Hand-over after the visit to a tool wholesaler who fits out college training workshops and small repair shops.

They need a plain engineer's bench vise with a fixed base and a small anvil, for sawing, filing, drilling and threading. Trainees use it daily, indoors, among filings and cutting oil. Volume is 4,000 a year.

**The bench**
- It is drilled for two vertical M10 bolts, 80 mm apart, on a line 47 mm behind the front edge and parallel to it.
- A back panel stands 190 mm behind the front edge. Nothing may reach it.

**The work**
- Stock up to 110 mm thick and 110 mm wide, gripped to a depth of 40 mm below the top of the jaws.
- Long pieces must hang straight down past the bench edge, held by at least 25 mm of jaw at either end.
- The anvil needs a flat of at least 55 x 65 mm for light hammering.

**Use**
- A 250 N pull at the end of the handle must give at least 7.5 kN at the jaws, at any opening.
- The same pull must do no damage, even with the work at one end of the jaws.
- Trainees will over-tighten it. It must not crack without warning.
- It must stay tight when the hand lets go.
- When the handle is turned back, the jaw must follow at once, without being pulled.
- Gripping faces get sawn into. That must not scrap the vise; a caretaker with hand tools should put it right.
- Filings are cleaned out monthly, without tools.
- One person carries and fits it: at most 7.5 kg.

**The maker**
A general metalworking firm that saws, turns, mills, drills, broaches, grinds, presses and welds. It buys in castings, forgings, heat treatment, plating, painting, springs and standard parts.

## Design

**What the grip does to the vise**

I measure from the fixed gripping face (x = 0, placed over the bench edge, positive towards the panel) and from the bench top (z = 0). The brief's work is 110 mm; I make the jaws 125 mm wide and rate the opening at 125 mm.

The 7.5 kN must be reached with ordinary grease, so a freshly greased vise will pull harder. I size the pieces for 12 kN. The work sits at mid-height of the gripping faces, z = 104, and the screw at z = 41. The moving jaw therefore feels 12 kN x 63 mm = 756 N·m, tipping its top away from the work. That moment, more than the direct force, sets the layout.

**A slide in a tunnel, with a shelf in front**

Two steel guide rods would be simple to make. Sharing 756 N·m, 20 mm rods reach 378 N·m / 785 mm³ = 480 MPa. Rods of 30 mm bring that to 143 MPa, but weigh 2.3 kg over 206 mm. A cast inverted-U slide, 41 mm wide and 43.8 mm high with 6.5 mm walls, weighs about 1.4 kg over the same length. In the throat, where it is only 42.4 mm high, it sees about 88 MPa tension at its top and 151 MPa compression at its lower edges, well below the 320 MPa at which the castings' ductile iron yields. It also covers the thread against filings. I take the slide.

The slide presses down in front and up against the tunnel roof behind. At 125 mm opening its tail is at x = 42. If the tunnel simply ended at x = -3, the lever would be 45 mm and each reaction nearly 17 kN. A shelf under the slide moves the front bearing to x = -29: 756 N·m / 71 mm = 10.6 kN. The shelf runs on to x = -39, but its nose is relieved 0.5 mm to keep the load nearer the root. At the root it carries 10.6 kN x 26 mm over a section 41 mm wide and 20 mm deep, about 100 MPa before notch effects. Cored scoops round out the corners where the shelf meets the tunnel walls.

The closed tail reaches x = 172. A longer one would guide better when wide open, but I keep 18 mm to the panel so that filings can be brushed out behind.

**Screw, nut and return**

The screw pulls, so it can't buckle. I choose Tr16 x 3, single start; the standard pitches for 16 mm are 2 and 4 mm, so its tap and gauges are specials. Its lead angle is atan(3 / (π x 14.5)) = 3.8°, against a friction angle of at least 7° in greased steel on iron, so it stays tight. A two-start thread would halve the turns, but at 7.5° it would no longer hold by itself when freshly greased; only the friction under the head would.

The handle is a 10 mm bar, 165 mm long, that slides in the screw head. Slid right out, it gives an arm of 134 mm, so 250 N makes 33.4 N·m. With friction 0.15, thread and head together take 3.0 N·m per kN, which gives 11.1 kN in the screw. Friction of the tipping slide takes 2 x 0.15 x 63 / 71 = 27% of the jaw force when wide open, which leaves 11.1 / 1.27 = 8.7 kN at the jaws, and more as they close. With friction 0.12 the screw pulls 13.3 kN and the jaws get 11 to 12 kN.

A thread cut straight into the body would need a boss inside the tunnel, and I want to broach the tunnel right through. So the nut is a separate ductile iron casting on the tunnel floor, reaching up into the slide's channel. It has 40 mm of thread. An M8 bolt alone would hold the pull only by friction, about 2 kN, so a 17.8 mm spigot in the floor takes it. The bolt holds the foot down: 13.3 kN x 23 mm / 40 mm = 7.6 kN at least, against a preload of 20 N·m / (0.2 x 8 mm) = 12.5 kN.

For the jaw to follow the screw back, a spring sits between the jaw's front wall and a washer and clip on the shank. With 2 mm wire, 19.5 mm mean diameter and four active coils, its rate is 5.5 N/mm. Compressed from 33 to 20 mm, it gives 71 N. Drag is greatest wide open, where the jaw hangs in front of the shelf. Even with half the vise's mass (32 N) centred at its gripping face, 96 mm in front of the bearing, the guides would carry 32 N x (1 + 2 x 96 / 71) = 119 N, and greased drag would be about 18 N. The clip goes on through the slide's open underside, which a closed box section would prevent.

**What gives first**

At 250 N the handle sees 250 N x 123 mm / 98 mm³ = 314 MPa where it enters the head. In soft S355 it starts to bend at about 285 N. A hardened bar yielding at 700 MPa would hold to about 560 N, and I estimate that the castings, freshly greased and with the work at one end, could break from 550 N. So the handle stays soft. The screw, in C45, has about 150 MPa at its weakest section, the 12 mm clip groove.

**Making the pieces**

At 4,000 a year, a welded body would mean jaw, housing, foot, anvil and shelf cut, jigged and welded, then machined anyway. Sand casting in ductile iron EN-GJS-500-7 makes them in one. Grey iron EN-GJL-250 would be cheaper, but with the work at one end it could crack at 275 N, before the handle starts to bend. Both castings part on the middle plane with 1° of draft. The body's tunnel is cored and open right through; the slide's channel is cored and open below and behind. Apart from the holes, only working faces are machined: foot, anvil, plate steps, tunnel, shelf nose, the thrust washer's seat, and the slide's top, lower edges and two raised bands. The tunnel is 44 mm square and the slide 43.8 mm, so play is 0.2 mm. Paint keeps off the guides, seats, threads and anvil.

The gripping faces are separate plates of C45, 125 x 16 x 9 mm, sawn from flat bar, serrated, drilled, hardened and ground. Each sits on a step that takes hammer blows, held by two M5 screws sunk 4.5 mm below the face.

The screw is turned from bar, drilled across and zinc plated. The handle is sawn from bright annealed bar and plated, and its ends are upset once it is through the head. The nut is cast, milled on its foot, then drilled and tapped. The spring is cold coiled. Bought parts are two hardened 16 x 22 x 1.5 mm washers (one under the screw head, one behind the spring), a DIN 6799 clip, four M5 x 12 countersunk screws and the M8 x 20 bolt.

**Putting it together**

The nut goes on its spigot, unbolted. The plates are screwed on and the greased slide is fed in over the nut. Spring and rear washer go in from below, the thrust washer from the front. The screw, with its handle already captive, is wound into the nut. A forked lever holds the spring back while the clip is pushed on. The jaw is then wound through its travel so that the screw aims the nut, and only then is the nut's bolt tightened from under the foot.

**Check against the brief**

- Bench bolts: met; 11 mm holes 80 mm apart, 47 mm behind the gripping face. The sole starts at x = 1, wholly on the bench.
- Back panel: met; 172 mm.
- Work size: met; jaws 125 mm wide, opening 125 mm, 46 mm deep above the slide. The nut's whole thread is engaged only to about 110 mm; at 125 mm about 25 mm is left.
- Hanging work: met; 28 mm at either end.
- Anvil flat: met; about 64 x 75 mm.
- 7.5 kN from 250 N: met with grease and centred work, 8.7 kN at worst. Missed when dry (friction 0.2): 6.4 to 7.1 kN. Also missed wide open with the work 48 mm off centre, at an estimated 5.9 kN with friction 0.15. Thread, head and guides must be greased at each monthly clean-out. A longer handle would bend too soon, so I ask the buyer: will 5.9 kN do off centre?
- No damage at 250 N: to be tested. With the work at one end, only about 26 mm of the slide's bands are guided at full opening, and in grey iron I estimate a reserve of just 1.1 to 1.2 when freshly greased. A spacer at the other end would relieve them, but the brief grants none, so both castings are ductile iron EN-GJS-500-7, dearer but with twice the tensile strength. It yields at 320 MPa, where grey iron breaks at 250 MPa, so I estimate a reserve of about 1.4 before they bend for good and 2.2 before they break.
- Warning before cracking: to be tested. The handle starts to bend at 285 N but folds fully only at about 480 N. With the work at one end, grey iron would crack at 275 to 300 N; twice the strength makes that at least 550 N, about 15% above the folding handle. From about 350 N the castings may bend for good as well.
- Stays tight: met; 3.8° against 7°.
- Jaw follows: met, once the thread's own small backlash is taken up; 71 N of preload against about 18 N of drag.
- Renewable gripping faces: met; two hex-socket screws a plate.
- Cleaning without tools: met; the screw leaves the nut at about 148 mm and the jaw draws out. The price is that there is no opening stop, so the jaw needs a hand under it. When the screw lets go, the tail is still a few millimetres under the roof, so the jaw hangs there until it is pulled; it could then drop on a trainee's foot. The instructions must say to hold it from below before the screw lets go, but a warning alone doesn't settle this. It stays open: the vise needs an opening stop that can be taken out by hand for cleaning, which isn't in the model yet.
- Mass: met; 6.5 kg.

The vise can't be released until its castings, freshly greased and wide open with the work at one end, have held 250 N and then outlasted the handle when over-tightened, until it has its opening stop, and until the buyer has accepted the 5.9 kN.

design.py (build123d, millimetres) builds the pieces and their assembly, and ends with product, the parts list, where each made piece names the folder of its shop programs. Its other words: bodies: what moves as one, the first standing still; joins: how the copies of a body hold; joints: a tree, each at 0 in the pose drawn; holds_by: the pair that keeps a setting, or hand, or load; stops: copies that meet at the end of a range; couples: gears, screws, belts and cables; springs: their two ends; order: each copy with the way it comes from, and how far; show: about six seconds of the product at work; stands: false if it is held, hung or bolted down; mounted: what a wall, door or bench holds; set: formed after fitting; comes_out: pulls right out; edge: stands at a table's edge; yearly: how many are made in a year; spec: the ratings, loads, sizes and flows of such a product; lead: screwed in along its way.

FILE: design.py
"""Bench vise with 125 mm jaws, an anvil and a fixed base."""
import math
from functools import cache

from build123d import *


# Both castings have x = 0 at their plate's gripping face and z = 0 on the bench, and part on y = 0.
JAW_W, JAW_TOP, OPENING, GAP = 125, 112, 125, 40  # GAP: how far the jaws stand open
PULL, CLAMPING, MOST_CLAMPING = 250, 8000, 12000  # newtons at the handle's end; at the jaws, greased: with friction 0.15 and 0.12
DRAFT, STOCK, FILLET, EDGE = 1, 2, 3, 1.2
OVERSIZE = 400  # of blanks and cutters that are trimmed afterwards

# Jaw plates and their ISO 10642 M5 screws
PLATE_T, PLATE_H = 9, 16
STEP_Z, PLATE_Z = JAW_TOP - PLATE_H, JAW_TOP - PLATE_H / 2
GROOVE_PITCH, GROOVE_ANGLE, GROOVE_DEPTH, GROOVES = 8, 30, 1, 20
PLATE_SCREWS, RECESS_D, RECESS_DEPTH = (-37.5, 37.5), 11.5, 4.5
M5, M5_CORE, M5_CLEAR, M5_HEAD, M5_HEAD_H, M5_L = 5, 4.2, 5.5, 11.2, 3.1, 12
M5_TAPPED, M5_DRILLED = 9.5, 10.8

# Guide
TUNNEL_W, TUNNEL_H, TUNNEL_R, FLOOR_Z, PLAY = 44, 44, 1, 22, 0.2
SLIDE_TOP, BAND_W = FLOOR_Z + TUNNEL_H - PLAY, TUNNEL_W - PLAY
AXIS_Z = 41

# Body
HOUSING_W, HOUSING_BACK = 56, 77
HOUSING_FRONT = -3  # foot and walls end in one flat at the shelf's root; long work hangs beside it, past the foot's round
SOLE_X = 1  # the foot's front is bevelled back to here, so that it stands wholly on a bench that ends under the gripping face
FOOT_D, FOOT_X, FOOT_T, FOOT_CORNER, FOOT_STOCK = 108, 42.5, 12.5, 8, 3
BENCH_HOLE, BENCH_X, BENCH_Y = 11, 47, 40  # for M10 bench bolts, ISO 273 medium
BENCH_HOLES = [(BENCH_X, -BENCH_Y), (BENCH_X, BENCH_Y)]
ANVIL_X, ANVIL_L, ANVIL_W, ANVIL_T, ANVIL_TOP = 86.5, 65, 76, 13, 87
BAR_H, BAR_Z, FIXED_BAR, MOVING_BAR = 26, 98, (3, 20), (-23, -4.5)  # the bars that carry the plates, from x to x
FIXED_FRONT = [(13, 70), (0, 44), (-6, -6)]  # arcs run through three points (x, z)
FIXED_THROAT = [(9, 87), (14, 79), (13, 70)]
FIXED_BACK = [(52, 81), (37, 98), (19, 109)]
FIXED_FLANK = [(17, -57), (35, -42), (48, -27)]  # seen from above (x, y)
FIXED_UNDER = [(-27, 78), (-42, 85), (-58, 88)]  # seen from the front (y, z)
KNEE_Z, KNEE_TOP = 44, (102, 81)
RIB_PATH, RIB_W, RIB_H, RIB_R = [(4, 6), (6.5, 36), (21.5, 64.5)], 17, 10, 6.5
BRACE, BRACE_H = [(63, -8), (110, -8), (110, 84), (88, 84), (63, 47)], 2.5
SHELF_X, SHELF_W, SHELF_NOSE_Z, SHELF_NOSE_R, SHELF_ROOT_R = -39, 41, 9, 13, 5
SHELF_ROOT_Z, SHELF_BELLY_R = 0.5, 7  # the underside
BEARING_X, NOSE_RELIEF = -29, 0.5  # the nose is relieved, so that the slide bears nearer the shelf's root
SCOOP_Z, SCOOP_L, SCOOP_R = 29, 32, 8  # the blend of shelf and tunnel walls
MOUTH_X, MOUTH_Z, MOUTH_RELIEF, MOUTH_R = 16.5, 51, 1.5, 3  # the bands bear behind the roof's thin lip, and their run-outs pass free

# Moving jaw
SLIDE_W, FRONT_X, BAND_X, BAND_Z = 41, -49, 1, 55
RUN_OUT_X, RUN_OUT_D = 6.5, 20  # where the cutter leaves the bands
MOVING_THROAT = [(6, SLIDE_TOP + STOCK), (-17, 78), (-14, 87)]  # dips below the slide's top, so that the cutter leaves no step
MOVING_BACK = [(-18, 107), (-36, 94), (-49, 69)]
MOVING_FLANK = [(-15, -60), (-36, -41), (-47, -19.5)]
MOVING_UNDER = [(-19.5, 64), (-33, 80), (-61, 88)]
HOOD = [(-54, 63), (-54, 59), (FRONT_X, 55.5)]
TAIL = [(172.5, FLOOR_Z - STOCK), (167.5, BAND_Z), (167.5, SLIDE_TOP + STOCK)]
SEAT_X, SEAT_D, WALL_T, JOURNAL_HOLE = -46, 23, 12, 16.5
CHANNEL_W, CHANNEL_TOP = 28, 55

# Two hardened DIN 988 S 16 x 22 support washers: one takes the head's thrust, one seats the spring
WASHER_D, WASHER_BORE, WASHER_T = 22, 16.2, 1.5

HEAD_D, HEAD_L, HEAD_CHAMFER, HANDLE_AT, HANDLE_HOLE = 21, 30, 1, -17.5, 10.3
THREAD_D, PITCH, FLANK, CREST_GAP = 16, 3, 15, 0.25
ROOT_D, NUT_BORE = THREAD_D - PITCH - 2 * CREST_GAP, THREAD_D - PITCH
SHANK_D, TIP_D, RELIEF_R = THREAD_D - 0.3, ROOT_D - 0.1, 2.5
RELIEF_AT, THREAD_AT, THREAD_END, SCREW_L = 46, 53, 208, 212  # the thread leaves the nut before the slide leaves the tunnel
LEAD_IN = (THREAD_D - TIP_D) / 2
NUT_X, NUT_D, NUT_L, NUT_FOOT_L, NUT_FOOT_T, NUT_BOLT_AT = 10, 24, 50, 67, 9.5, 58
NUT_THREAD_L, NUT_MOUTH = 40, THREAD_D + 1  # behind the thread the barrel is bored clear, and only stiffens the foot
TOE_AT, TOE_RELIEF = 18, 0.5  # the sole is relieved in front, so that the nut bears on the floor well behind the shelf's root
SHOULDER_X, NUT_DROP = SEAT_X - WASHER_T - GAP, AXIS_Z - FLOOR_Z
SPIGOT_AT, SPIGOT_L, SPIGOT_HOLE = 38, 8, 18  # the spigot takes the screw's pull into the tunnel's floor
SPIGOT_D = SPIGOT_HOLE - PLAY
M8, M8_CORE, M8_CLEAR, M8_HEAD, M8_HEAD_H, M8_L, M8_CBORE, M8_SEAT_Z = 8, 6.8, 9, 13, 8, 20, 15, 11.5  # ISO 4762

# Return spring, and the DIN 6799 clip that goes on and off through the slide's open underside
SPRING_D, SPRING_WIRE, SPRING_COILS, SPRING_FREE, SPRING_L = 21.5, 2, 4, 33, 20
CLIP_D, CLIP_BORE, CLIP_MOUTH, CLIP_T, CLIP_GROOVE = 23, 12, 10.2, 1.3, 1.35
SPRING_AT = WASHER_T + WALL_T
WASHER_AT = SPRING_AT + SPRING_L
CLIP_AT = WASHER_AT + WASHER_T

# Handle, left soft: under too much torque it bends before screw or castings give
HANDLE_D, HANDLE_L, KNOB_D, KNOB_L, KNOB_TAPER, HANDLE_OFF = 10, 165, 12, 10, 1, 3
HANDLE_TRAVEL = HANDLE_L / 2 - KNOB_L - KNOB_TAPER * (KNOB_D - HANDLE_HOLE) / (KNOB_D - HANDLE_D) - HEAD_D / 2
HANDLE_ARM = HANDLE_L / 2 + HANDLE_TRAVEL - KNOB_L

ON_BASE = (Align.CENTER, Align.CENTER, Align.MIN)
HANGING = (Align.CENTER, Align.CENTER, Align.MAX)


def drafted(outline, width, edge=0):
    """The near half of a cast feature: its side outline, drawn out from the parting with draft."""
    with BuildPart() as half:
        extrude(outline.sketch, amount=width / 2, dir=(0, -1, 0))
        draft(half.faces() - half.faces().filter_by(Axis.Y), Plane.XZ, DRAFT)
        if edge:
            fillet(half.faces().sort_by(Axis.Y)[0].edges(), edge)
    return half.part


def seams(casting, above=-math.inf):
    """The edges where the last feature meets the casting, without those on the parting."""
    return casting.edges(Select.NEW).filter_by(lambda e: e.center().Y < -0.01 and e.center().Z > above)


def flank(taper, under, width):
    """The near side of a casting, oversize: a flat wall and the cheek that spreads from it to the jaw's width."""
    with BuildPart() as side:
        with BuildSketch():
            with BuildLine():
                ThreePointArc(taper)
                Polyline(taper[0], (0, taper[0][1]), (0, 0), (taper[2][0], 0), taper[2])
            make_face()
        extrude(amount=JAW_TOP)
        with BuildSketch(Plane.YZ):
            with BuildLine():
                ThreePointArc(under)
                Polyline(under[2], (under[2][0], JAW_TOP), (0, JAW_TOP), (0, under[0][1]), under[0])
            make_face()
        extrude(amount=JAW_W, both=True, mode=Mode.INTERSECT)
        with Locations((0, 0, JAW_TOP)):
            Box(OVERSIZE, width / 2, OVERSIZE, align=(Align.CENTER, Align.MAX, Align.MAX))
        fillet(seams(side).filter_by(lambda e: abs(e.center().X) > 1 and e.center().Z < JAW_TOP - 1), FILLET)
    return side.part


def jaw_bar(start, end):
    with BuildSketch(Plane.XZ) as section:
        with Locations(((start + end) / 2, BAR_Z)):
            RectangleRounded(end - start, BAR_H, 2.2)
    return drafted(section, JAW_W, 1)


def plate_seat(way):
    """The step for a jaw plate with its two tapped holes; way points into the casting."""
    with BuildPart() as seat:
        with Locations((0, 0, STEP_Z)):
            Box(2 * PLATE_T, JAW_W + 2, 2 * PLATE_H, align=ON_BASE)
        with Locations(*[Plane((way * PLATE_T, y, PLATE_Z), z_dir=(way, 0, 0)) for y in PLATE_SCREWS]):
            Cylinder(M5 / 2, M5_TAPPED, align=ON_BASE)
            Cylinder(M5_CORE / 2, M5_DRILLED, align=ON_BASE)
    return seat.part


@cache
def body_casting():
    with BuildSketch(Plane.XZ) as side:
        with BuildLine():
            ThreePointArc(FIXED_THROAT)
            ThreePointArc(FIXED_FRONT)
            Polyline(FIXED_FRONT[2], (HOUSING_BACK, FIXED_FRONT[2][1]), (HOUSING_BACK, KNEE_Z), KNEE_TOP, FIXED_BACK[0])
            ThreePointArc(FIXED_BACK)
            Polyline(FIXED_BACK[2], (FIXED_THROAT[0][0], FIXED_BACK[2][1]), FIXED_THROAT[0])
        make_face()
    with BuildSketch(Plane.XZ) as foot:
        with Locations((FOOT_X, FOOT_T)):
            Rectangle(FOOT_D + 10, 2 * FOOT_T, align=(Align.CENTER, Align.MAX))
    with BuildSketch(Plane.XZ) as anvil:
        with Locations((ANVIL_X, ANVIL_TOP + STOCK)):
            RectangleRounded(ANVIL_L, ANVIL_T + STOCK, FILLET, align=(Align.CENTER, Align.MAX))
    with BuildSketch(Plane.XZ) as shelf:
        root, top = SOLE_X + 2, FLOOR_Z + 2 * STOCK
        Polygon((SHELF_X, top), (SHELF_X, SHELF_NOSE_Z), (root, SHELF_ROOT_Z), (root, top), align=None)
        fillet(shelf.vertices().sort_by(Axis.Y)[1], SHELF_NOSE_R)
    with BuildPart() as belly:
        add(drafted(shelf, SHELF_W))
        fillet(belly.faces().sort_by(Axis.Y)[0].edges().sort_by(Axis.Z)[0], SHELF_BELLY_R)
    wall = Plane.XZ.offset(HOUSING_W / 2)
    with BuildPart() as body:
        add(flank(FIXED_FLANK, FIXED_UNDER, HOUSING_W))
        # Round rib in front, flat brace behind
        with BuildSketch(wall):
            with BuildLine(mode=Mode.PRIVATE):
                path = ThreePointArc(RIB_PATH)
            SlotArc(path, RIB_W)
        extrude(amount=RIB_H, taper=DRAFT)
        fillet(body.edges(Select.LAST).group_by(Axis.Y)[-1], FILLET)
        fillet(body.faces().filter_by(Plane.XZ).sort_by(Axis.Y)[1].edges(), RIB_R)
        with BuildSketch(wall):
            Polygon(*BRACE, align=None)
        extrude(amount=BRACE_H, taper=45)
        add(drafted(side, JAW_W), mode=Mode.INTERSECT)
        cheek_edges = seams(body, above=0).filter_by_position(Axis.X, FIXED_BAR[1] + 8, FIXED_BACK[0][0])
        brace_edges = seams(body).filter_by_position(Axis.Z, 0, ANVIL_TOP - ANVIL_T).sort_by(Axis.X)[-2:]
        fillet(cheek_edges + brace_edges, EDGE)
        # Round foot, flat and bevelled in front where the bench ends
        add(drafted(foot, JAW_W))
        fillet(seams(body, above=0), 2.5)
        with BuildSketch(Plane.XY.offset(-2 * FOOT_T)) as rim:
            with Locations((FOOT_X, 0)):
                Circle(FOOT_D / 2)
            split(bisect_by=Plane.YZ.offset(HOUSING_FRONT).rotated((0, 0, DRAFT)))
            fillet(rim.vertices().sort_by(Axis.Y)[0], FOOT_CORNER)
            plan = rim.sketch_local
            Rectangle(OVERSIZE, OVERSIZE, mode=Mode.REPLACE)
            add(plan, mode=Mode.SUBTRACT)
        extrude(amount=2 * FOOT_T + KNEE_Z, mode=Mode.SUBTRACT)
        fillet(seams(body).filter_by_position(Axis.Z, FOOT_T - 2, FOOT_T).sort_by(SortBy.LENGTH)[-1], 1.5)
        split(bisect_by=Plane((SOLE_X, 0, 0), z_dir=Vector(1, 0, 1).rotate(Axis.Z, DRAFT)))
        # Anvil, jaw and shelf
        add(drafted(anvil, ANVIL_W, 2.5))
        fillet(seams(body), 2)
        add(jaw_bar(*FIXED_BAR))
        fillet(seams(body, above=STEP_Z), 1)
        add(belly.part)
        fillet(seams(body), SHELF_ROOT_R)
        split(bisect_by=Plane.XY.offset(-FOOT_STOCK).rotated((-DRAFT, 0, 0)))
        mirror(about=Plane.XZ)
    return body.part


def scoops():
    """Cored hollows that round out the two corners where the shelf meets the tunnel's walls."""
    with BuildPart() as scoop:
        with BuildSketch():
            with BuildLine():
                ThreePointArc((-SCOOP_L / 2, 0), (0, SCOOP_R), (SCOOP_L / 2, 0))
                Line((-SCOOP_L / 2, 0), (SCOOP_L / 2, 0))
            make_face()
        revolve(axis=Axis.X)
    return [Pos(HOUSING_FRONT, y, SCOOP_Z) * scoop.part for y in (-SHELF_W / 2, SHELF_W / 2)]


def mouth():
    """The cored easing of the tunnel's mouth, round the slide's top and bands."""
    with BuildSketch(Plane.XZ) as outline:
        with Locations((HOUSING_FRONT, MOUTH_Z)):
            RectangleRounded(MOUTH_X - HOUSING_FRONT, FLOOR_Z + TUNNEL_H + MOUTH_RELIEF - MOUTH_Z, MOUTH_R + 1, align=Align.MIN)
    with BuildPart() as hollow:
        add(drafted(outline, TUNNEL_W + 2 * MOUTH_RELIEF, MOUTH_R))
        mirror(about=Plane.XZ)
    return hollow.part


def make_body():
    with BuildPart() as body:
        add(body_casting())
        split(bisect_by=Plane.XY)
        with Locations((ANVIL_X, 0, ANVIL_TOP)):
            Box(ANVIL_L + 1, ANVIL_W + 1, 2 * STOCK, align=ON_BASE, mode=Mode.SUBTRACT)
        with BuildSketch(Plane.YZ):
            with Locations((0, FLOOR_Z + TUNNEL_H / 2)):
                RectangleRounded(TUNNEL_W, TUNNEL_H, TUNNEL_R)
        extrude(amount=OVERSIZE, both=True, mode=Mode.SUBTRACT)
        add(scoops(), mode=Mode.SUBTRACT)
        add(mouth(), mode=Mode.SUBTRACT)
        with Locations((BEARING_X, 0, FLOOR_Z - NOSE_RELIEF)):
            Box(-SHELF_X, HOUSING_W, 2 * STOCK, align=(Align.MAX, Align.CENTER, Align.MIN), mode=Mode.SUBTRACT)
        add(plate_seat(1), mode=Mode.SUBTRACT)
        with Locations(*BENCH_HOLES):
            Cylinder(BENCH_HOLE / 2, FOOT_T + FILLET, align=ON_BASE, mode=Mode.SUBTRACT)
        with Locations(Plane((NUT_X + NUT_BOLT_AT, 0, 0), z_dir=(0, 0, -1))):  # the nut's bolt
            CounterBoreHole(M8_CLEAR / 2, M8_CBORE / 2, M8_SEAT_Z, FLOOR_Z)
        with Locations((NUT_X + SPIGOT_AT, 0, 0)):  # the nut's spigot
            Cylinder(SPIGOT_HOLE / 2, FLOOR_Z, align=ON_BASE, mode=Mode.SUBTRACT)
    return body.part


@cache
def jaw_casting():
    with BuildSketch(Plane.XZ) as side:
        with BuildLine():
            ThreePointArc(MOVING_THROAT)
            Polyline(MOVING_THROAT[2], (MOVING_THROAT[2][0], MOVING_BACK[0][1]), MOVING_BACK[0])
            ThreePointArc(MOVING_BACK)
            Polyline(MOVING_BACK[2], *HOOD, (FRONT_X, FLOOR_Z - STOCK), *TAIL, MOVING_THROAT[0])
        make_face()
        fillet(side.vertices().filter_by_position(Axis.X, HOOD[0][0], FRONT_X).filter_by_position(Axis.Y, AXIS_Z, JAW_TOP), 2)
    with BuildPart() as jaw:
        add(flank(MOVING_FLANK, MOVING_UNDER, SLIDE_W))
        # Raised guide band
        with BuildSketch(Plane.XZ.offset(SLIDE_W / 2)):
            with Locations((BAND_X, BAND_Z - 1)):
                Rectangle(TAIL[0][0], TUNNEL_H / 2, align=Align.MIN)
        extrude(amount=(BAND_W - SLIDE_W) / 2 + STOCK, taper=45)
        add(drafted(side, JAW_W), mode=Mode.INTERSECT)
        fillet(seams(jaw, above=FLOOR_Z).sort_by(Axis.X)[0], EDGE)
        add(jaw_bar(*MOVING_BAR))
        fillet(seams(jaw, above=STEP_Z - 1), 1)
        mirror(about=Plane.XZ)
    return jaw.part


def channel(run_out):
    """The cored hollow of the slide, carried run_out past its open underside and tail."""
    with BuildPart() as hollow:
        with BuildSketch(Plane.YZ.offset(SEAT_X + WALL_T)) as arch:
            with Locations((0, CHANNEL_TOP)):
                Rectangle(CHANNEL_W, CHANNEL_TOP - FLOOR_Z + run_out, align=(Align.CENTER, Align.MAX))
            fillet(arch.vertices().group_by(Axis.Y)[-1], CHANNEL_W / 2 - 1)
        extrude(amount=TAIL[0][0] + run_out - SEAT_X - WALL_T)
        fillet(hollow.faces().sort_by(Axis.X)[0].edges().sort_by(Axis.Z)[1:], FILLET)
    return hollow.part


def make_moving_jaw():
    with BuildPart() as jaw:
        add(jaw_casting())
        add(channel(2 * STOCK), mode=Mode.SUBTRACT)
        split(bisect_by=Plane.XY.offset(FLOOR_Z))
        # Top and bands of the slide
        with Locations((0, 0, SLIDE_TOP)):
            Box(TAIL[0][0], 2 * BAND_W, 2 * STOCK, align=(Align.MIN, Align.CENTER, Align.MIN), mode=Mode.SUBTRACT)
        with BuildSketch(Plane.XY.offset(AXIS_Z)):
            for y in (-(BAND_W + RUN_OUT_D) / 2, (BAND_W + RUN_OUT_D) / 2):
                SlotCenterPoint((TAIL[0][0], y), (RUN_OUT_X, y), RUN_OUT_D)
        extrude(amount=TUNNEL_H, mode=Mode.SUBTRACT)
        chamfer(jaw.edges().filter_by_position(Axis.Z, SLIDE_TOP - PLAY, SLIDE_TOP + PLAY).filter_by(Axis.X), TUNNEL_R)
        add(plate_seat(-1), mode=Mode.SUBTRACT)
        with Locations(Plane((FRONT_X, 0, AXIS_Z), z_dir=(-1, 0, 0))):
            CounterBoreHole(JOURNAL_HOLE / 2, SEAT_D / 2, SEAT_X - FRONT_X, WALL_T + FILLET)
    return jaw.part


def make_lead_screw():
    with BuildPart() as screw:
        with BuildSketch(Plane.XZ) as section:
            Polygon((0, -HEAD_L), (HEAD_D / 2, -HEAD_L), (HEAD_D / 2, 0), (SHANK_D / 2, 0), (SHANK_D / 2, RELIEF_AT - (SHANK_D - TIP_D) / 2),
                    (TIP_D / 2, RELIEF_AT), (TIP_D / 2, THREAD_AT), (THREAD_D / 2, THREAD_AT + LEAD_IN), (THREAD_D / 2, THREAD_END - LEAD_IN),
                    (TIP_D / 2, THREAD_END), (TIP_D / 2, SCREW_L), (0, SCREW_L), align=None)
            chamfer(section.vertices().group_by(Axis.Y)[0].sort_by(Axis.X)[-1], HEAD_CHAMFER)
            fillet(section.vertices().filter_by_position(Axis.Y, RELIEF_AT, THREAD_AT), RELIEF_R)
            with Locations((CLIP_BORE / 2, CLIP_AT + CLIP_T)):
                Rectangle(SHANK_D, CLIP_GROOVE, align=(Align.MIN, Align.MAX), mode=Mode.SUBTRACT)
        revolve(axis=Axis.Z)
        with Locations(Plane((0, 0, HANDLE_AT), z_dir=(0, 1, 0))):
            Hole(HANDLE_HOLE / 2)
    return screw.part


def nut_casting():
    """The thread's axis is X, from the front face."""
    sole = -NUT_DROP - STOCK
    with BuildSketch(Plane.XZ) as side:
        Polygon((0, NUT_D), (0, sole), (NUT_FOOT_L, sole), (NUT_FOOT_L, NUT_FOOT_T - NUT_DROP),
                (NUT_L, NUT_FOOT_T - NUT_DROP), (NUT_L, NUT_D), align=None)
        with Locations((SPIGOT_AT, sole)):
            Rectangle(SPIGOT_HOLE + 2 * STOCK, 2 * SPIGOT_L)
        fillet(side.vertices().filter_by_position(Axis.Y, sole, 0).filter_by_position(Axis.X, 1, NUT_L + 1), 2)
    with BuildPart() as nut:
        with BuildSketch(Plane.YZ):
            Circle(NUT_D / 2)
            Rectangle(NUT_D, 2 * NUT_D, align=(Align.CENTER, Align.MAX))
        extrude(amount=NUT_FOOT_L)
        add(drafted(side, 2 * NUT_D), mode=Mode.INTERSECT)
        mirror(about=Plane.XZ)
    return nut.part

def make_nut():
    with BuildPart() as nut:
        add(nut_casting())
        split(bisect_by=Plane.XY.offset(-NUT_DROP))
        with Locations((SPIGOT_AT, 0, -NUT_DROP)):
            Cylinder(SPIGOT_D / 2, SPIGOT_L, align=HANGING)
        with Locations((TOE_AT, 0, TOE_RELIEF - NUT_DROP)):
            Box(NUT_L, 2 * NUT_D, STOCK, align=(Align.MAX, Align.CENTER, Align.MAX), mode=Mode.SUBTRACT)
        with Locations(Plane((0, 0, 0), z_dir=(-1, 0, 0))):
            CounterSinkHole(THREAD_D / 2, NUT_MOUTH / 2, counter_sink_angle=90)
        with Locations(Plane((NUT_L, 0, 0), z_dir=(1, 0, 0))):
            Hole(NUT_MOUTH / 2, NUT_L - NUT_THREAD_L)
        with Locations((NUT_BOLT_AT, 0, 0)):
            Hole(M8 / 2)
    return nut.part

def make_jaw_plate():
    with BuildPart() as groove:
        with BuildSketch(Plane.YZ):
            Polygon((0, -GROOVE_DEPTH), (2 * GROOVE_DEPTH, GROOVE_DEPTH), (-2 * GROOVE_DEPTH, GROOVE_DEPTH), align=None)
        extrude(amount=1.5 * PLATE_H, both=True)
    with BuildPart() as plate:
        Box(JAW_W, PLATE_H, PLATE_T, align=HANGING)
        for angle in (GROOVE_ANGLE, -GROOVE_ANGLE):
            with GridLocations(GROOVE_PITCH, 0, GROOVES, 1):
                add(groove.part, rotation=(0, 0, angle), mode=Mode.SUBTRACT)
        with Locations(*[(x, 0, -RECESS_DEPTH) for x in PLATE_SCREWS]):
            CounterSinkHole(M5_CLEAR / 2, RECESS_D / 2, counter_sink_angle=90)
    return plate.part


def make_handle():
    end = HANDLE_L / 2
    with BuildPart() as handle:
        with BuildSketch(Plane.XZ) as section:
            Polygon((0, 0), (HANDLE_D / 2, 0), (HANDLE_D / 2, end - KNOB_L - KNOB_TAPER), (KNOB_D / 2, end - KNOB_L),
                    (KNOB_D / 2, end), (0, end), align=None)
            fillet(section.vertices().group_by(Axis.Y)[-1].sort_by(Axis.X)[-1], 2)
            mirror(about=Plane.XZ)
        revolve(axis=Axis.Z)
    return handle.part


def ring(outside, bore, length):
    with BuildPart() as tube:
        Cylinder(outside / 2, length, align=ON_BASE)
        Hole(bore / 2)
    return tube.part


def make_spring():  # the room that the fitted coils take
    return ring(SPRING_D, SPRING_D - 2 * SPRING_WIRE, SPRING_L)


def make_washer():
    return ring(WASHER_D, WASHER_BORE, WASHER_T)


def make_clip():  # without its three lobes
    with BuildPart() as clip:
        add(ring(CLIP_D, CLIP_BORE, CLIP_T))
        Box(CLIP_D, CLIP_MOUTH, CLIP_T, align=(Align.MIN, Align.CENTER, Align.MIN), mode=Mode.SUBTRACT)
    return clip.part


def make_plate_screw():
    with BuildPart() as screw:
        Cone(M5 / 2, M5_HEAD / 2, M5_HEAD_H, align=HANGING)
        Cylinder(M5 / 2, M5_L, align=HANGING)
        with BuildSketch():
            RegularPolygon(1.5, 6, major_radius=False)
        extrude(amount=-2, mode=Mode.SUBTRACT)
    return screw.part


def make_nut_bolt():
    with BuildPart() as bolt:
        Cylinder(M8_HEAD / 2, M8_HEAD_H, align=ON_BASE)
        Cylinder(M8 / 2, M8_L, align=HANGING)
        with BuildSketch(Plane.XY.offset(M8_HEAD_H)):
            RegularPolygon(3, 6, major_radius=False)
        extrude(amount=-4.4, mode=Mode.SUBTRACT)
    return bolt.part


if __name__ == "__main__":
    plate, plate_screw, washer = make_jaw_plate(), make_plate_screw(), make_washer()
    fixed_face = Plane((0, 0, PLATE_Z), x_dir=(0, -1, 0), z_dir=(-1, 0, 0)).location
    moving_face = Plane((-GAP, 0, PLATE_Z), x_dir=(0, 1, 0), z_dir=(1, 0, 0)).location
    spindle = Location((SHOULDER_X, 0, AXIS_Z), (0, 90, 0))
    assembly = Compound(children=[
        Location((0, 0, 0)) * make_body(),  # Body-1
        Location((-GAP, 0, 0)) * make_moving_jaw(),  # Moving jaw-1
        fixed_face * plate,  # Jaw plate-1
        moving_face * plate,  # Jaw plate-2
        *[face * Pos(x, 0, -RECESS_DEPTH - (RECESS_D - M5_HEAD) / 2) * plate_screw for face in (fixed_face, moving_face) for x in PLATE_SCREWS],  # Plate screw
        Location((NUT_X, 0, AXIS_Z)) * make_nut(),  # Nut-1
        Location((NUT_X + NUT_BOLT_AT, 0, M8_SEAT_Z), (180, 0, 0)) * make_nut_bolt(),  # Nut bolt-1
        spindle * make_lead_screw(),  # Lead screw-1
        spindle * washer,  # Washer-1
        spindle * Pos(0, 0, SPRING_AT) * make_spring(),  # Spring-1
        spindle * Pos(0, 0, WASHER_AT) * washer,  # Washer-2
        spindle * Location((0, 0, CLIP_AT), (0, 0, 180)) * make_clip(),  # Clip-1
        Location((SHOULDER_X + HANDLE_AT, HANDLE_OFF, AXIS_Z), (90, 0, 0)) * make_handle(),  # Handle-1
    ])

product = {
    "name": "Bench vise, 125 mm, fixed base",
    "yearly": 4000,
    "pieces": {
        "Body": {"folder": "body", "material": "ductile iron", "finish": "#35599c paint"},
        "Moving jaw": {"folder": "moving_jaw", "material": "ductile iron", "finish": "#35599c paint"},
        "Jaw plate": {"folder": "jaw_plate", "material": "steel C45", "finish": "steel"},
        "Nut": {"folder": "nut", "material": "ductile iron", "finish": "cast iron",
                "threads": [{"male": False, "d": THREAD_D, "pitch": PITCH, "from": [0, 0, 0], "to": [NUT_THREAD_L, 0, 0]}]},
        "Lead screw": {"folder": "lead_screw", "material": "steel C45", "finish": "zinc steel",
                       "threads": [{"male": True, "d": THREAD_D, "pitch": PITCH, "from": [0, 0, THREAD_AT], "to": [0, 0, THREAD_END]}]},
        "Handle": {"folder": "handle", "material": "structural steel S355", "finish": "zinc steel", "set": True},
        "Spring": {"folder": "spring", "material": "spring steel", "finish": "blackened steel"},
        "Washer": {"bought": "support washer DIN 988 S 16 x 22 x 1.5, hardened", "material": "spring steel", "finish": "blackened steel", "grams": 2},
        "Clip": {"bought": "DIN6799 12"},
        "Plate screw": {"bought": "ISO10642 M5x12", "finish": "blackened steel"},
        "Nut bolt": {"bought": "ISO4762 M8x20"},
    },
    "bodies": {
        "body": ["Body-1"],
        "jaw": ["Moving jaw-1", "Jaw plate-2", "Plate screw-3", "Plate screw-4", "Washer-1", "Spring-1"],
        "screw": ["Lead screw-1", "Washer-2", "Clip-1"],
        "handle": ["Handle-1"],
    },
    "joins": [["Clip-1", "Lead screw-1", "snap"]],
    "joints": [
        # The range ends at the rated opening; there is no stop: 8 more turns free the screw, with the slide's tail still under the roof
        {"name": "jaw", "type": "slide", "on": "body", "moves": "jaw", "at": [0, 0, AXIS_Z], "axis": [1, 0, 0],
         "range": [GAP - OPENING, GAP], "comes_out": True},
        {"name": "screw", "type": "hinge", "on": "jaw", "moves": "screw", "at": [SHOULDER_X, 0, AXIS_Z], "axis": [1, 0, 0],
         "range": [(GAP - OPENING) / PITCH * 360, GAP / PITCH * 360], "holds_by": ["Lead screw-1", "Washer-1"]},
        {"name": "handle", "type": "turn-slide", "on": "screw", "moves": "handle", "at": [SHOULDER_X + HANDLE_AT, 0, AXIS_Z], "axis": [0, 1, 0],
         "range": [-HANDLE_TRAVEL - HANDLE_OFF, HANDLE_TRAVEL - HANDLE_OFF], "holds_by": "hand"},
    ],
    "couples": [{"follows": "jaw", "drive": "screw", "ratio": PITCH / 360, "between": ["Nut-1", "Lead screw-1"]}],
    "stops": [
        {"joint": "jaw", "at": GAP, "between": ["Jaw plate-2", "Jaw plate-1"]},
        {"joint": "handle.slide", "at": HANDLE_TRAVEL - HANDLE_OFF, "between": ["Handle-1", "Lead screw-1"]},
        {"joint": "handle.slide", "at": -HANDLE_TRAVEL - HANDLE_OFF, "between": ["Handle-1", "Lead screw-1"]},
    ],
    "springs": [{"copy": "Spring-1", "from": ["jaw", [SHOULDER_X + SPRING_AT, 0, AXIS_Z]], "to": ["screw", [SHOULDER_X + WASHER_AT, 0, AXIS_Z]]}],
    # Thread, thrust washer and guides are coated with lithium grease as they go together
    "order": [
        {"put": ["Body-1"]},
        {"put": ["Nut-1"], "path": [[0, 0, SPIGOT_L + 1], [130, 0, 0]]},
        {"put": ["Jaw plate-1"], "from": [-1, 0, 0], "travel": 20},
        {"put": ["Plate screw-1", "Plate screw-2"], "from": [-1, 0, 0], "travel": 25},
        {"group": "jaw", "steps": [
            {"put": ["Moving jaw-1"]},
            {"put": ["Jaw plate-2"], "from": [1, 0, 0], "travel": 20},
            {"put": ["Plate screw-3", "Plate screw-4"], "from": [1, 0, 0], "travel": 25}]},
        {"put": ["@jaw"], "from": [-1, 0, 0], "travel": 185},
        {"put": ["Spring-1"], "from": [0, 0, -1], "travel": 40},
        {"put": ["Washer-2"], "from": [0, 0, -1], "travel": 40},
        {"put": ["Washer-1"], "from": [-1, 0, 0], "travel": 20},
        {"group": "spindle", "steps": [
            {"put": ["Lead screw-1"]},
            {"put": ["Handle-1"], "from": [0, 1, 0], "travel": 100}]},
        {"put": ["@spindle"], "from": [-1, 0, 0], "travel": 230, "lead": PITCH, "at": [SHOULDER_X, 0, AXIS_Z]},
        # A forked lever on the washer holds the spring back while the clip is pushed on
        {"put": ["Clip-1"], "from": [0, 0, -1], "travel": 40},
        # The nut swivels on its spigot until the screw, wound through its whole travel, has aimed it; only then is it bolted
        {"put": ["Nut bolt-1"], "from": [0, 0, -1], "travel": 40},
    ],
    "show": [
        {"move": {"screw": -8 * 360}, "seconds": 2},
        {"move": {"screw": GAP / PITCH * 360}, "seconds": 4},
        {"move": {"handle.slide": -55}, "seconds": 0.7},
    ],
    "spec": {
        "grams": 6500,
        "work": [{"drive": "screw", "by": "arm", "out": "jaw", "travel": OPENING, "newtons": CLAMPING}],
        "loads": [{"on": "Jaw plate-1", "newtons": MOST_CLAMPING, "way": [1, 0, 0]}, {"on": "Jaw plate-2", "newtons": MOST_CLAMPING, "way": [-1, 0, 0]},
                  {"joint": "screw", "newton_metres": PULL * HANDLE_ARM / 1000}],
        "mates": [["Body-1", f"holes {2 * BENCH_Y}"]],
    },
    # The bench ends under the fixed gripping face, or further back
    "stands": False, "mounted": ["Body-1"], "edge": [-1, 0, 0],
}
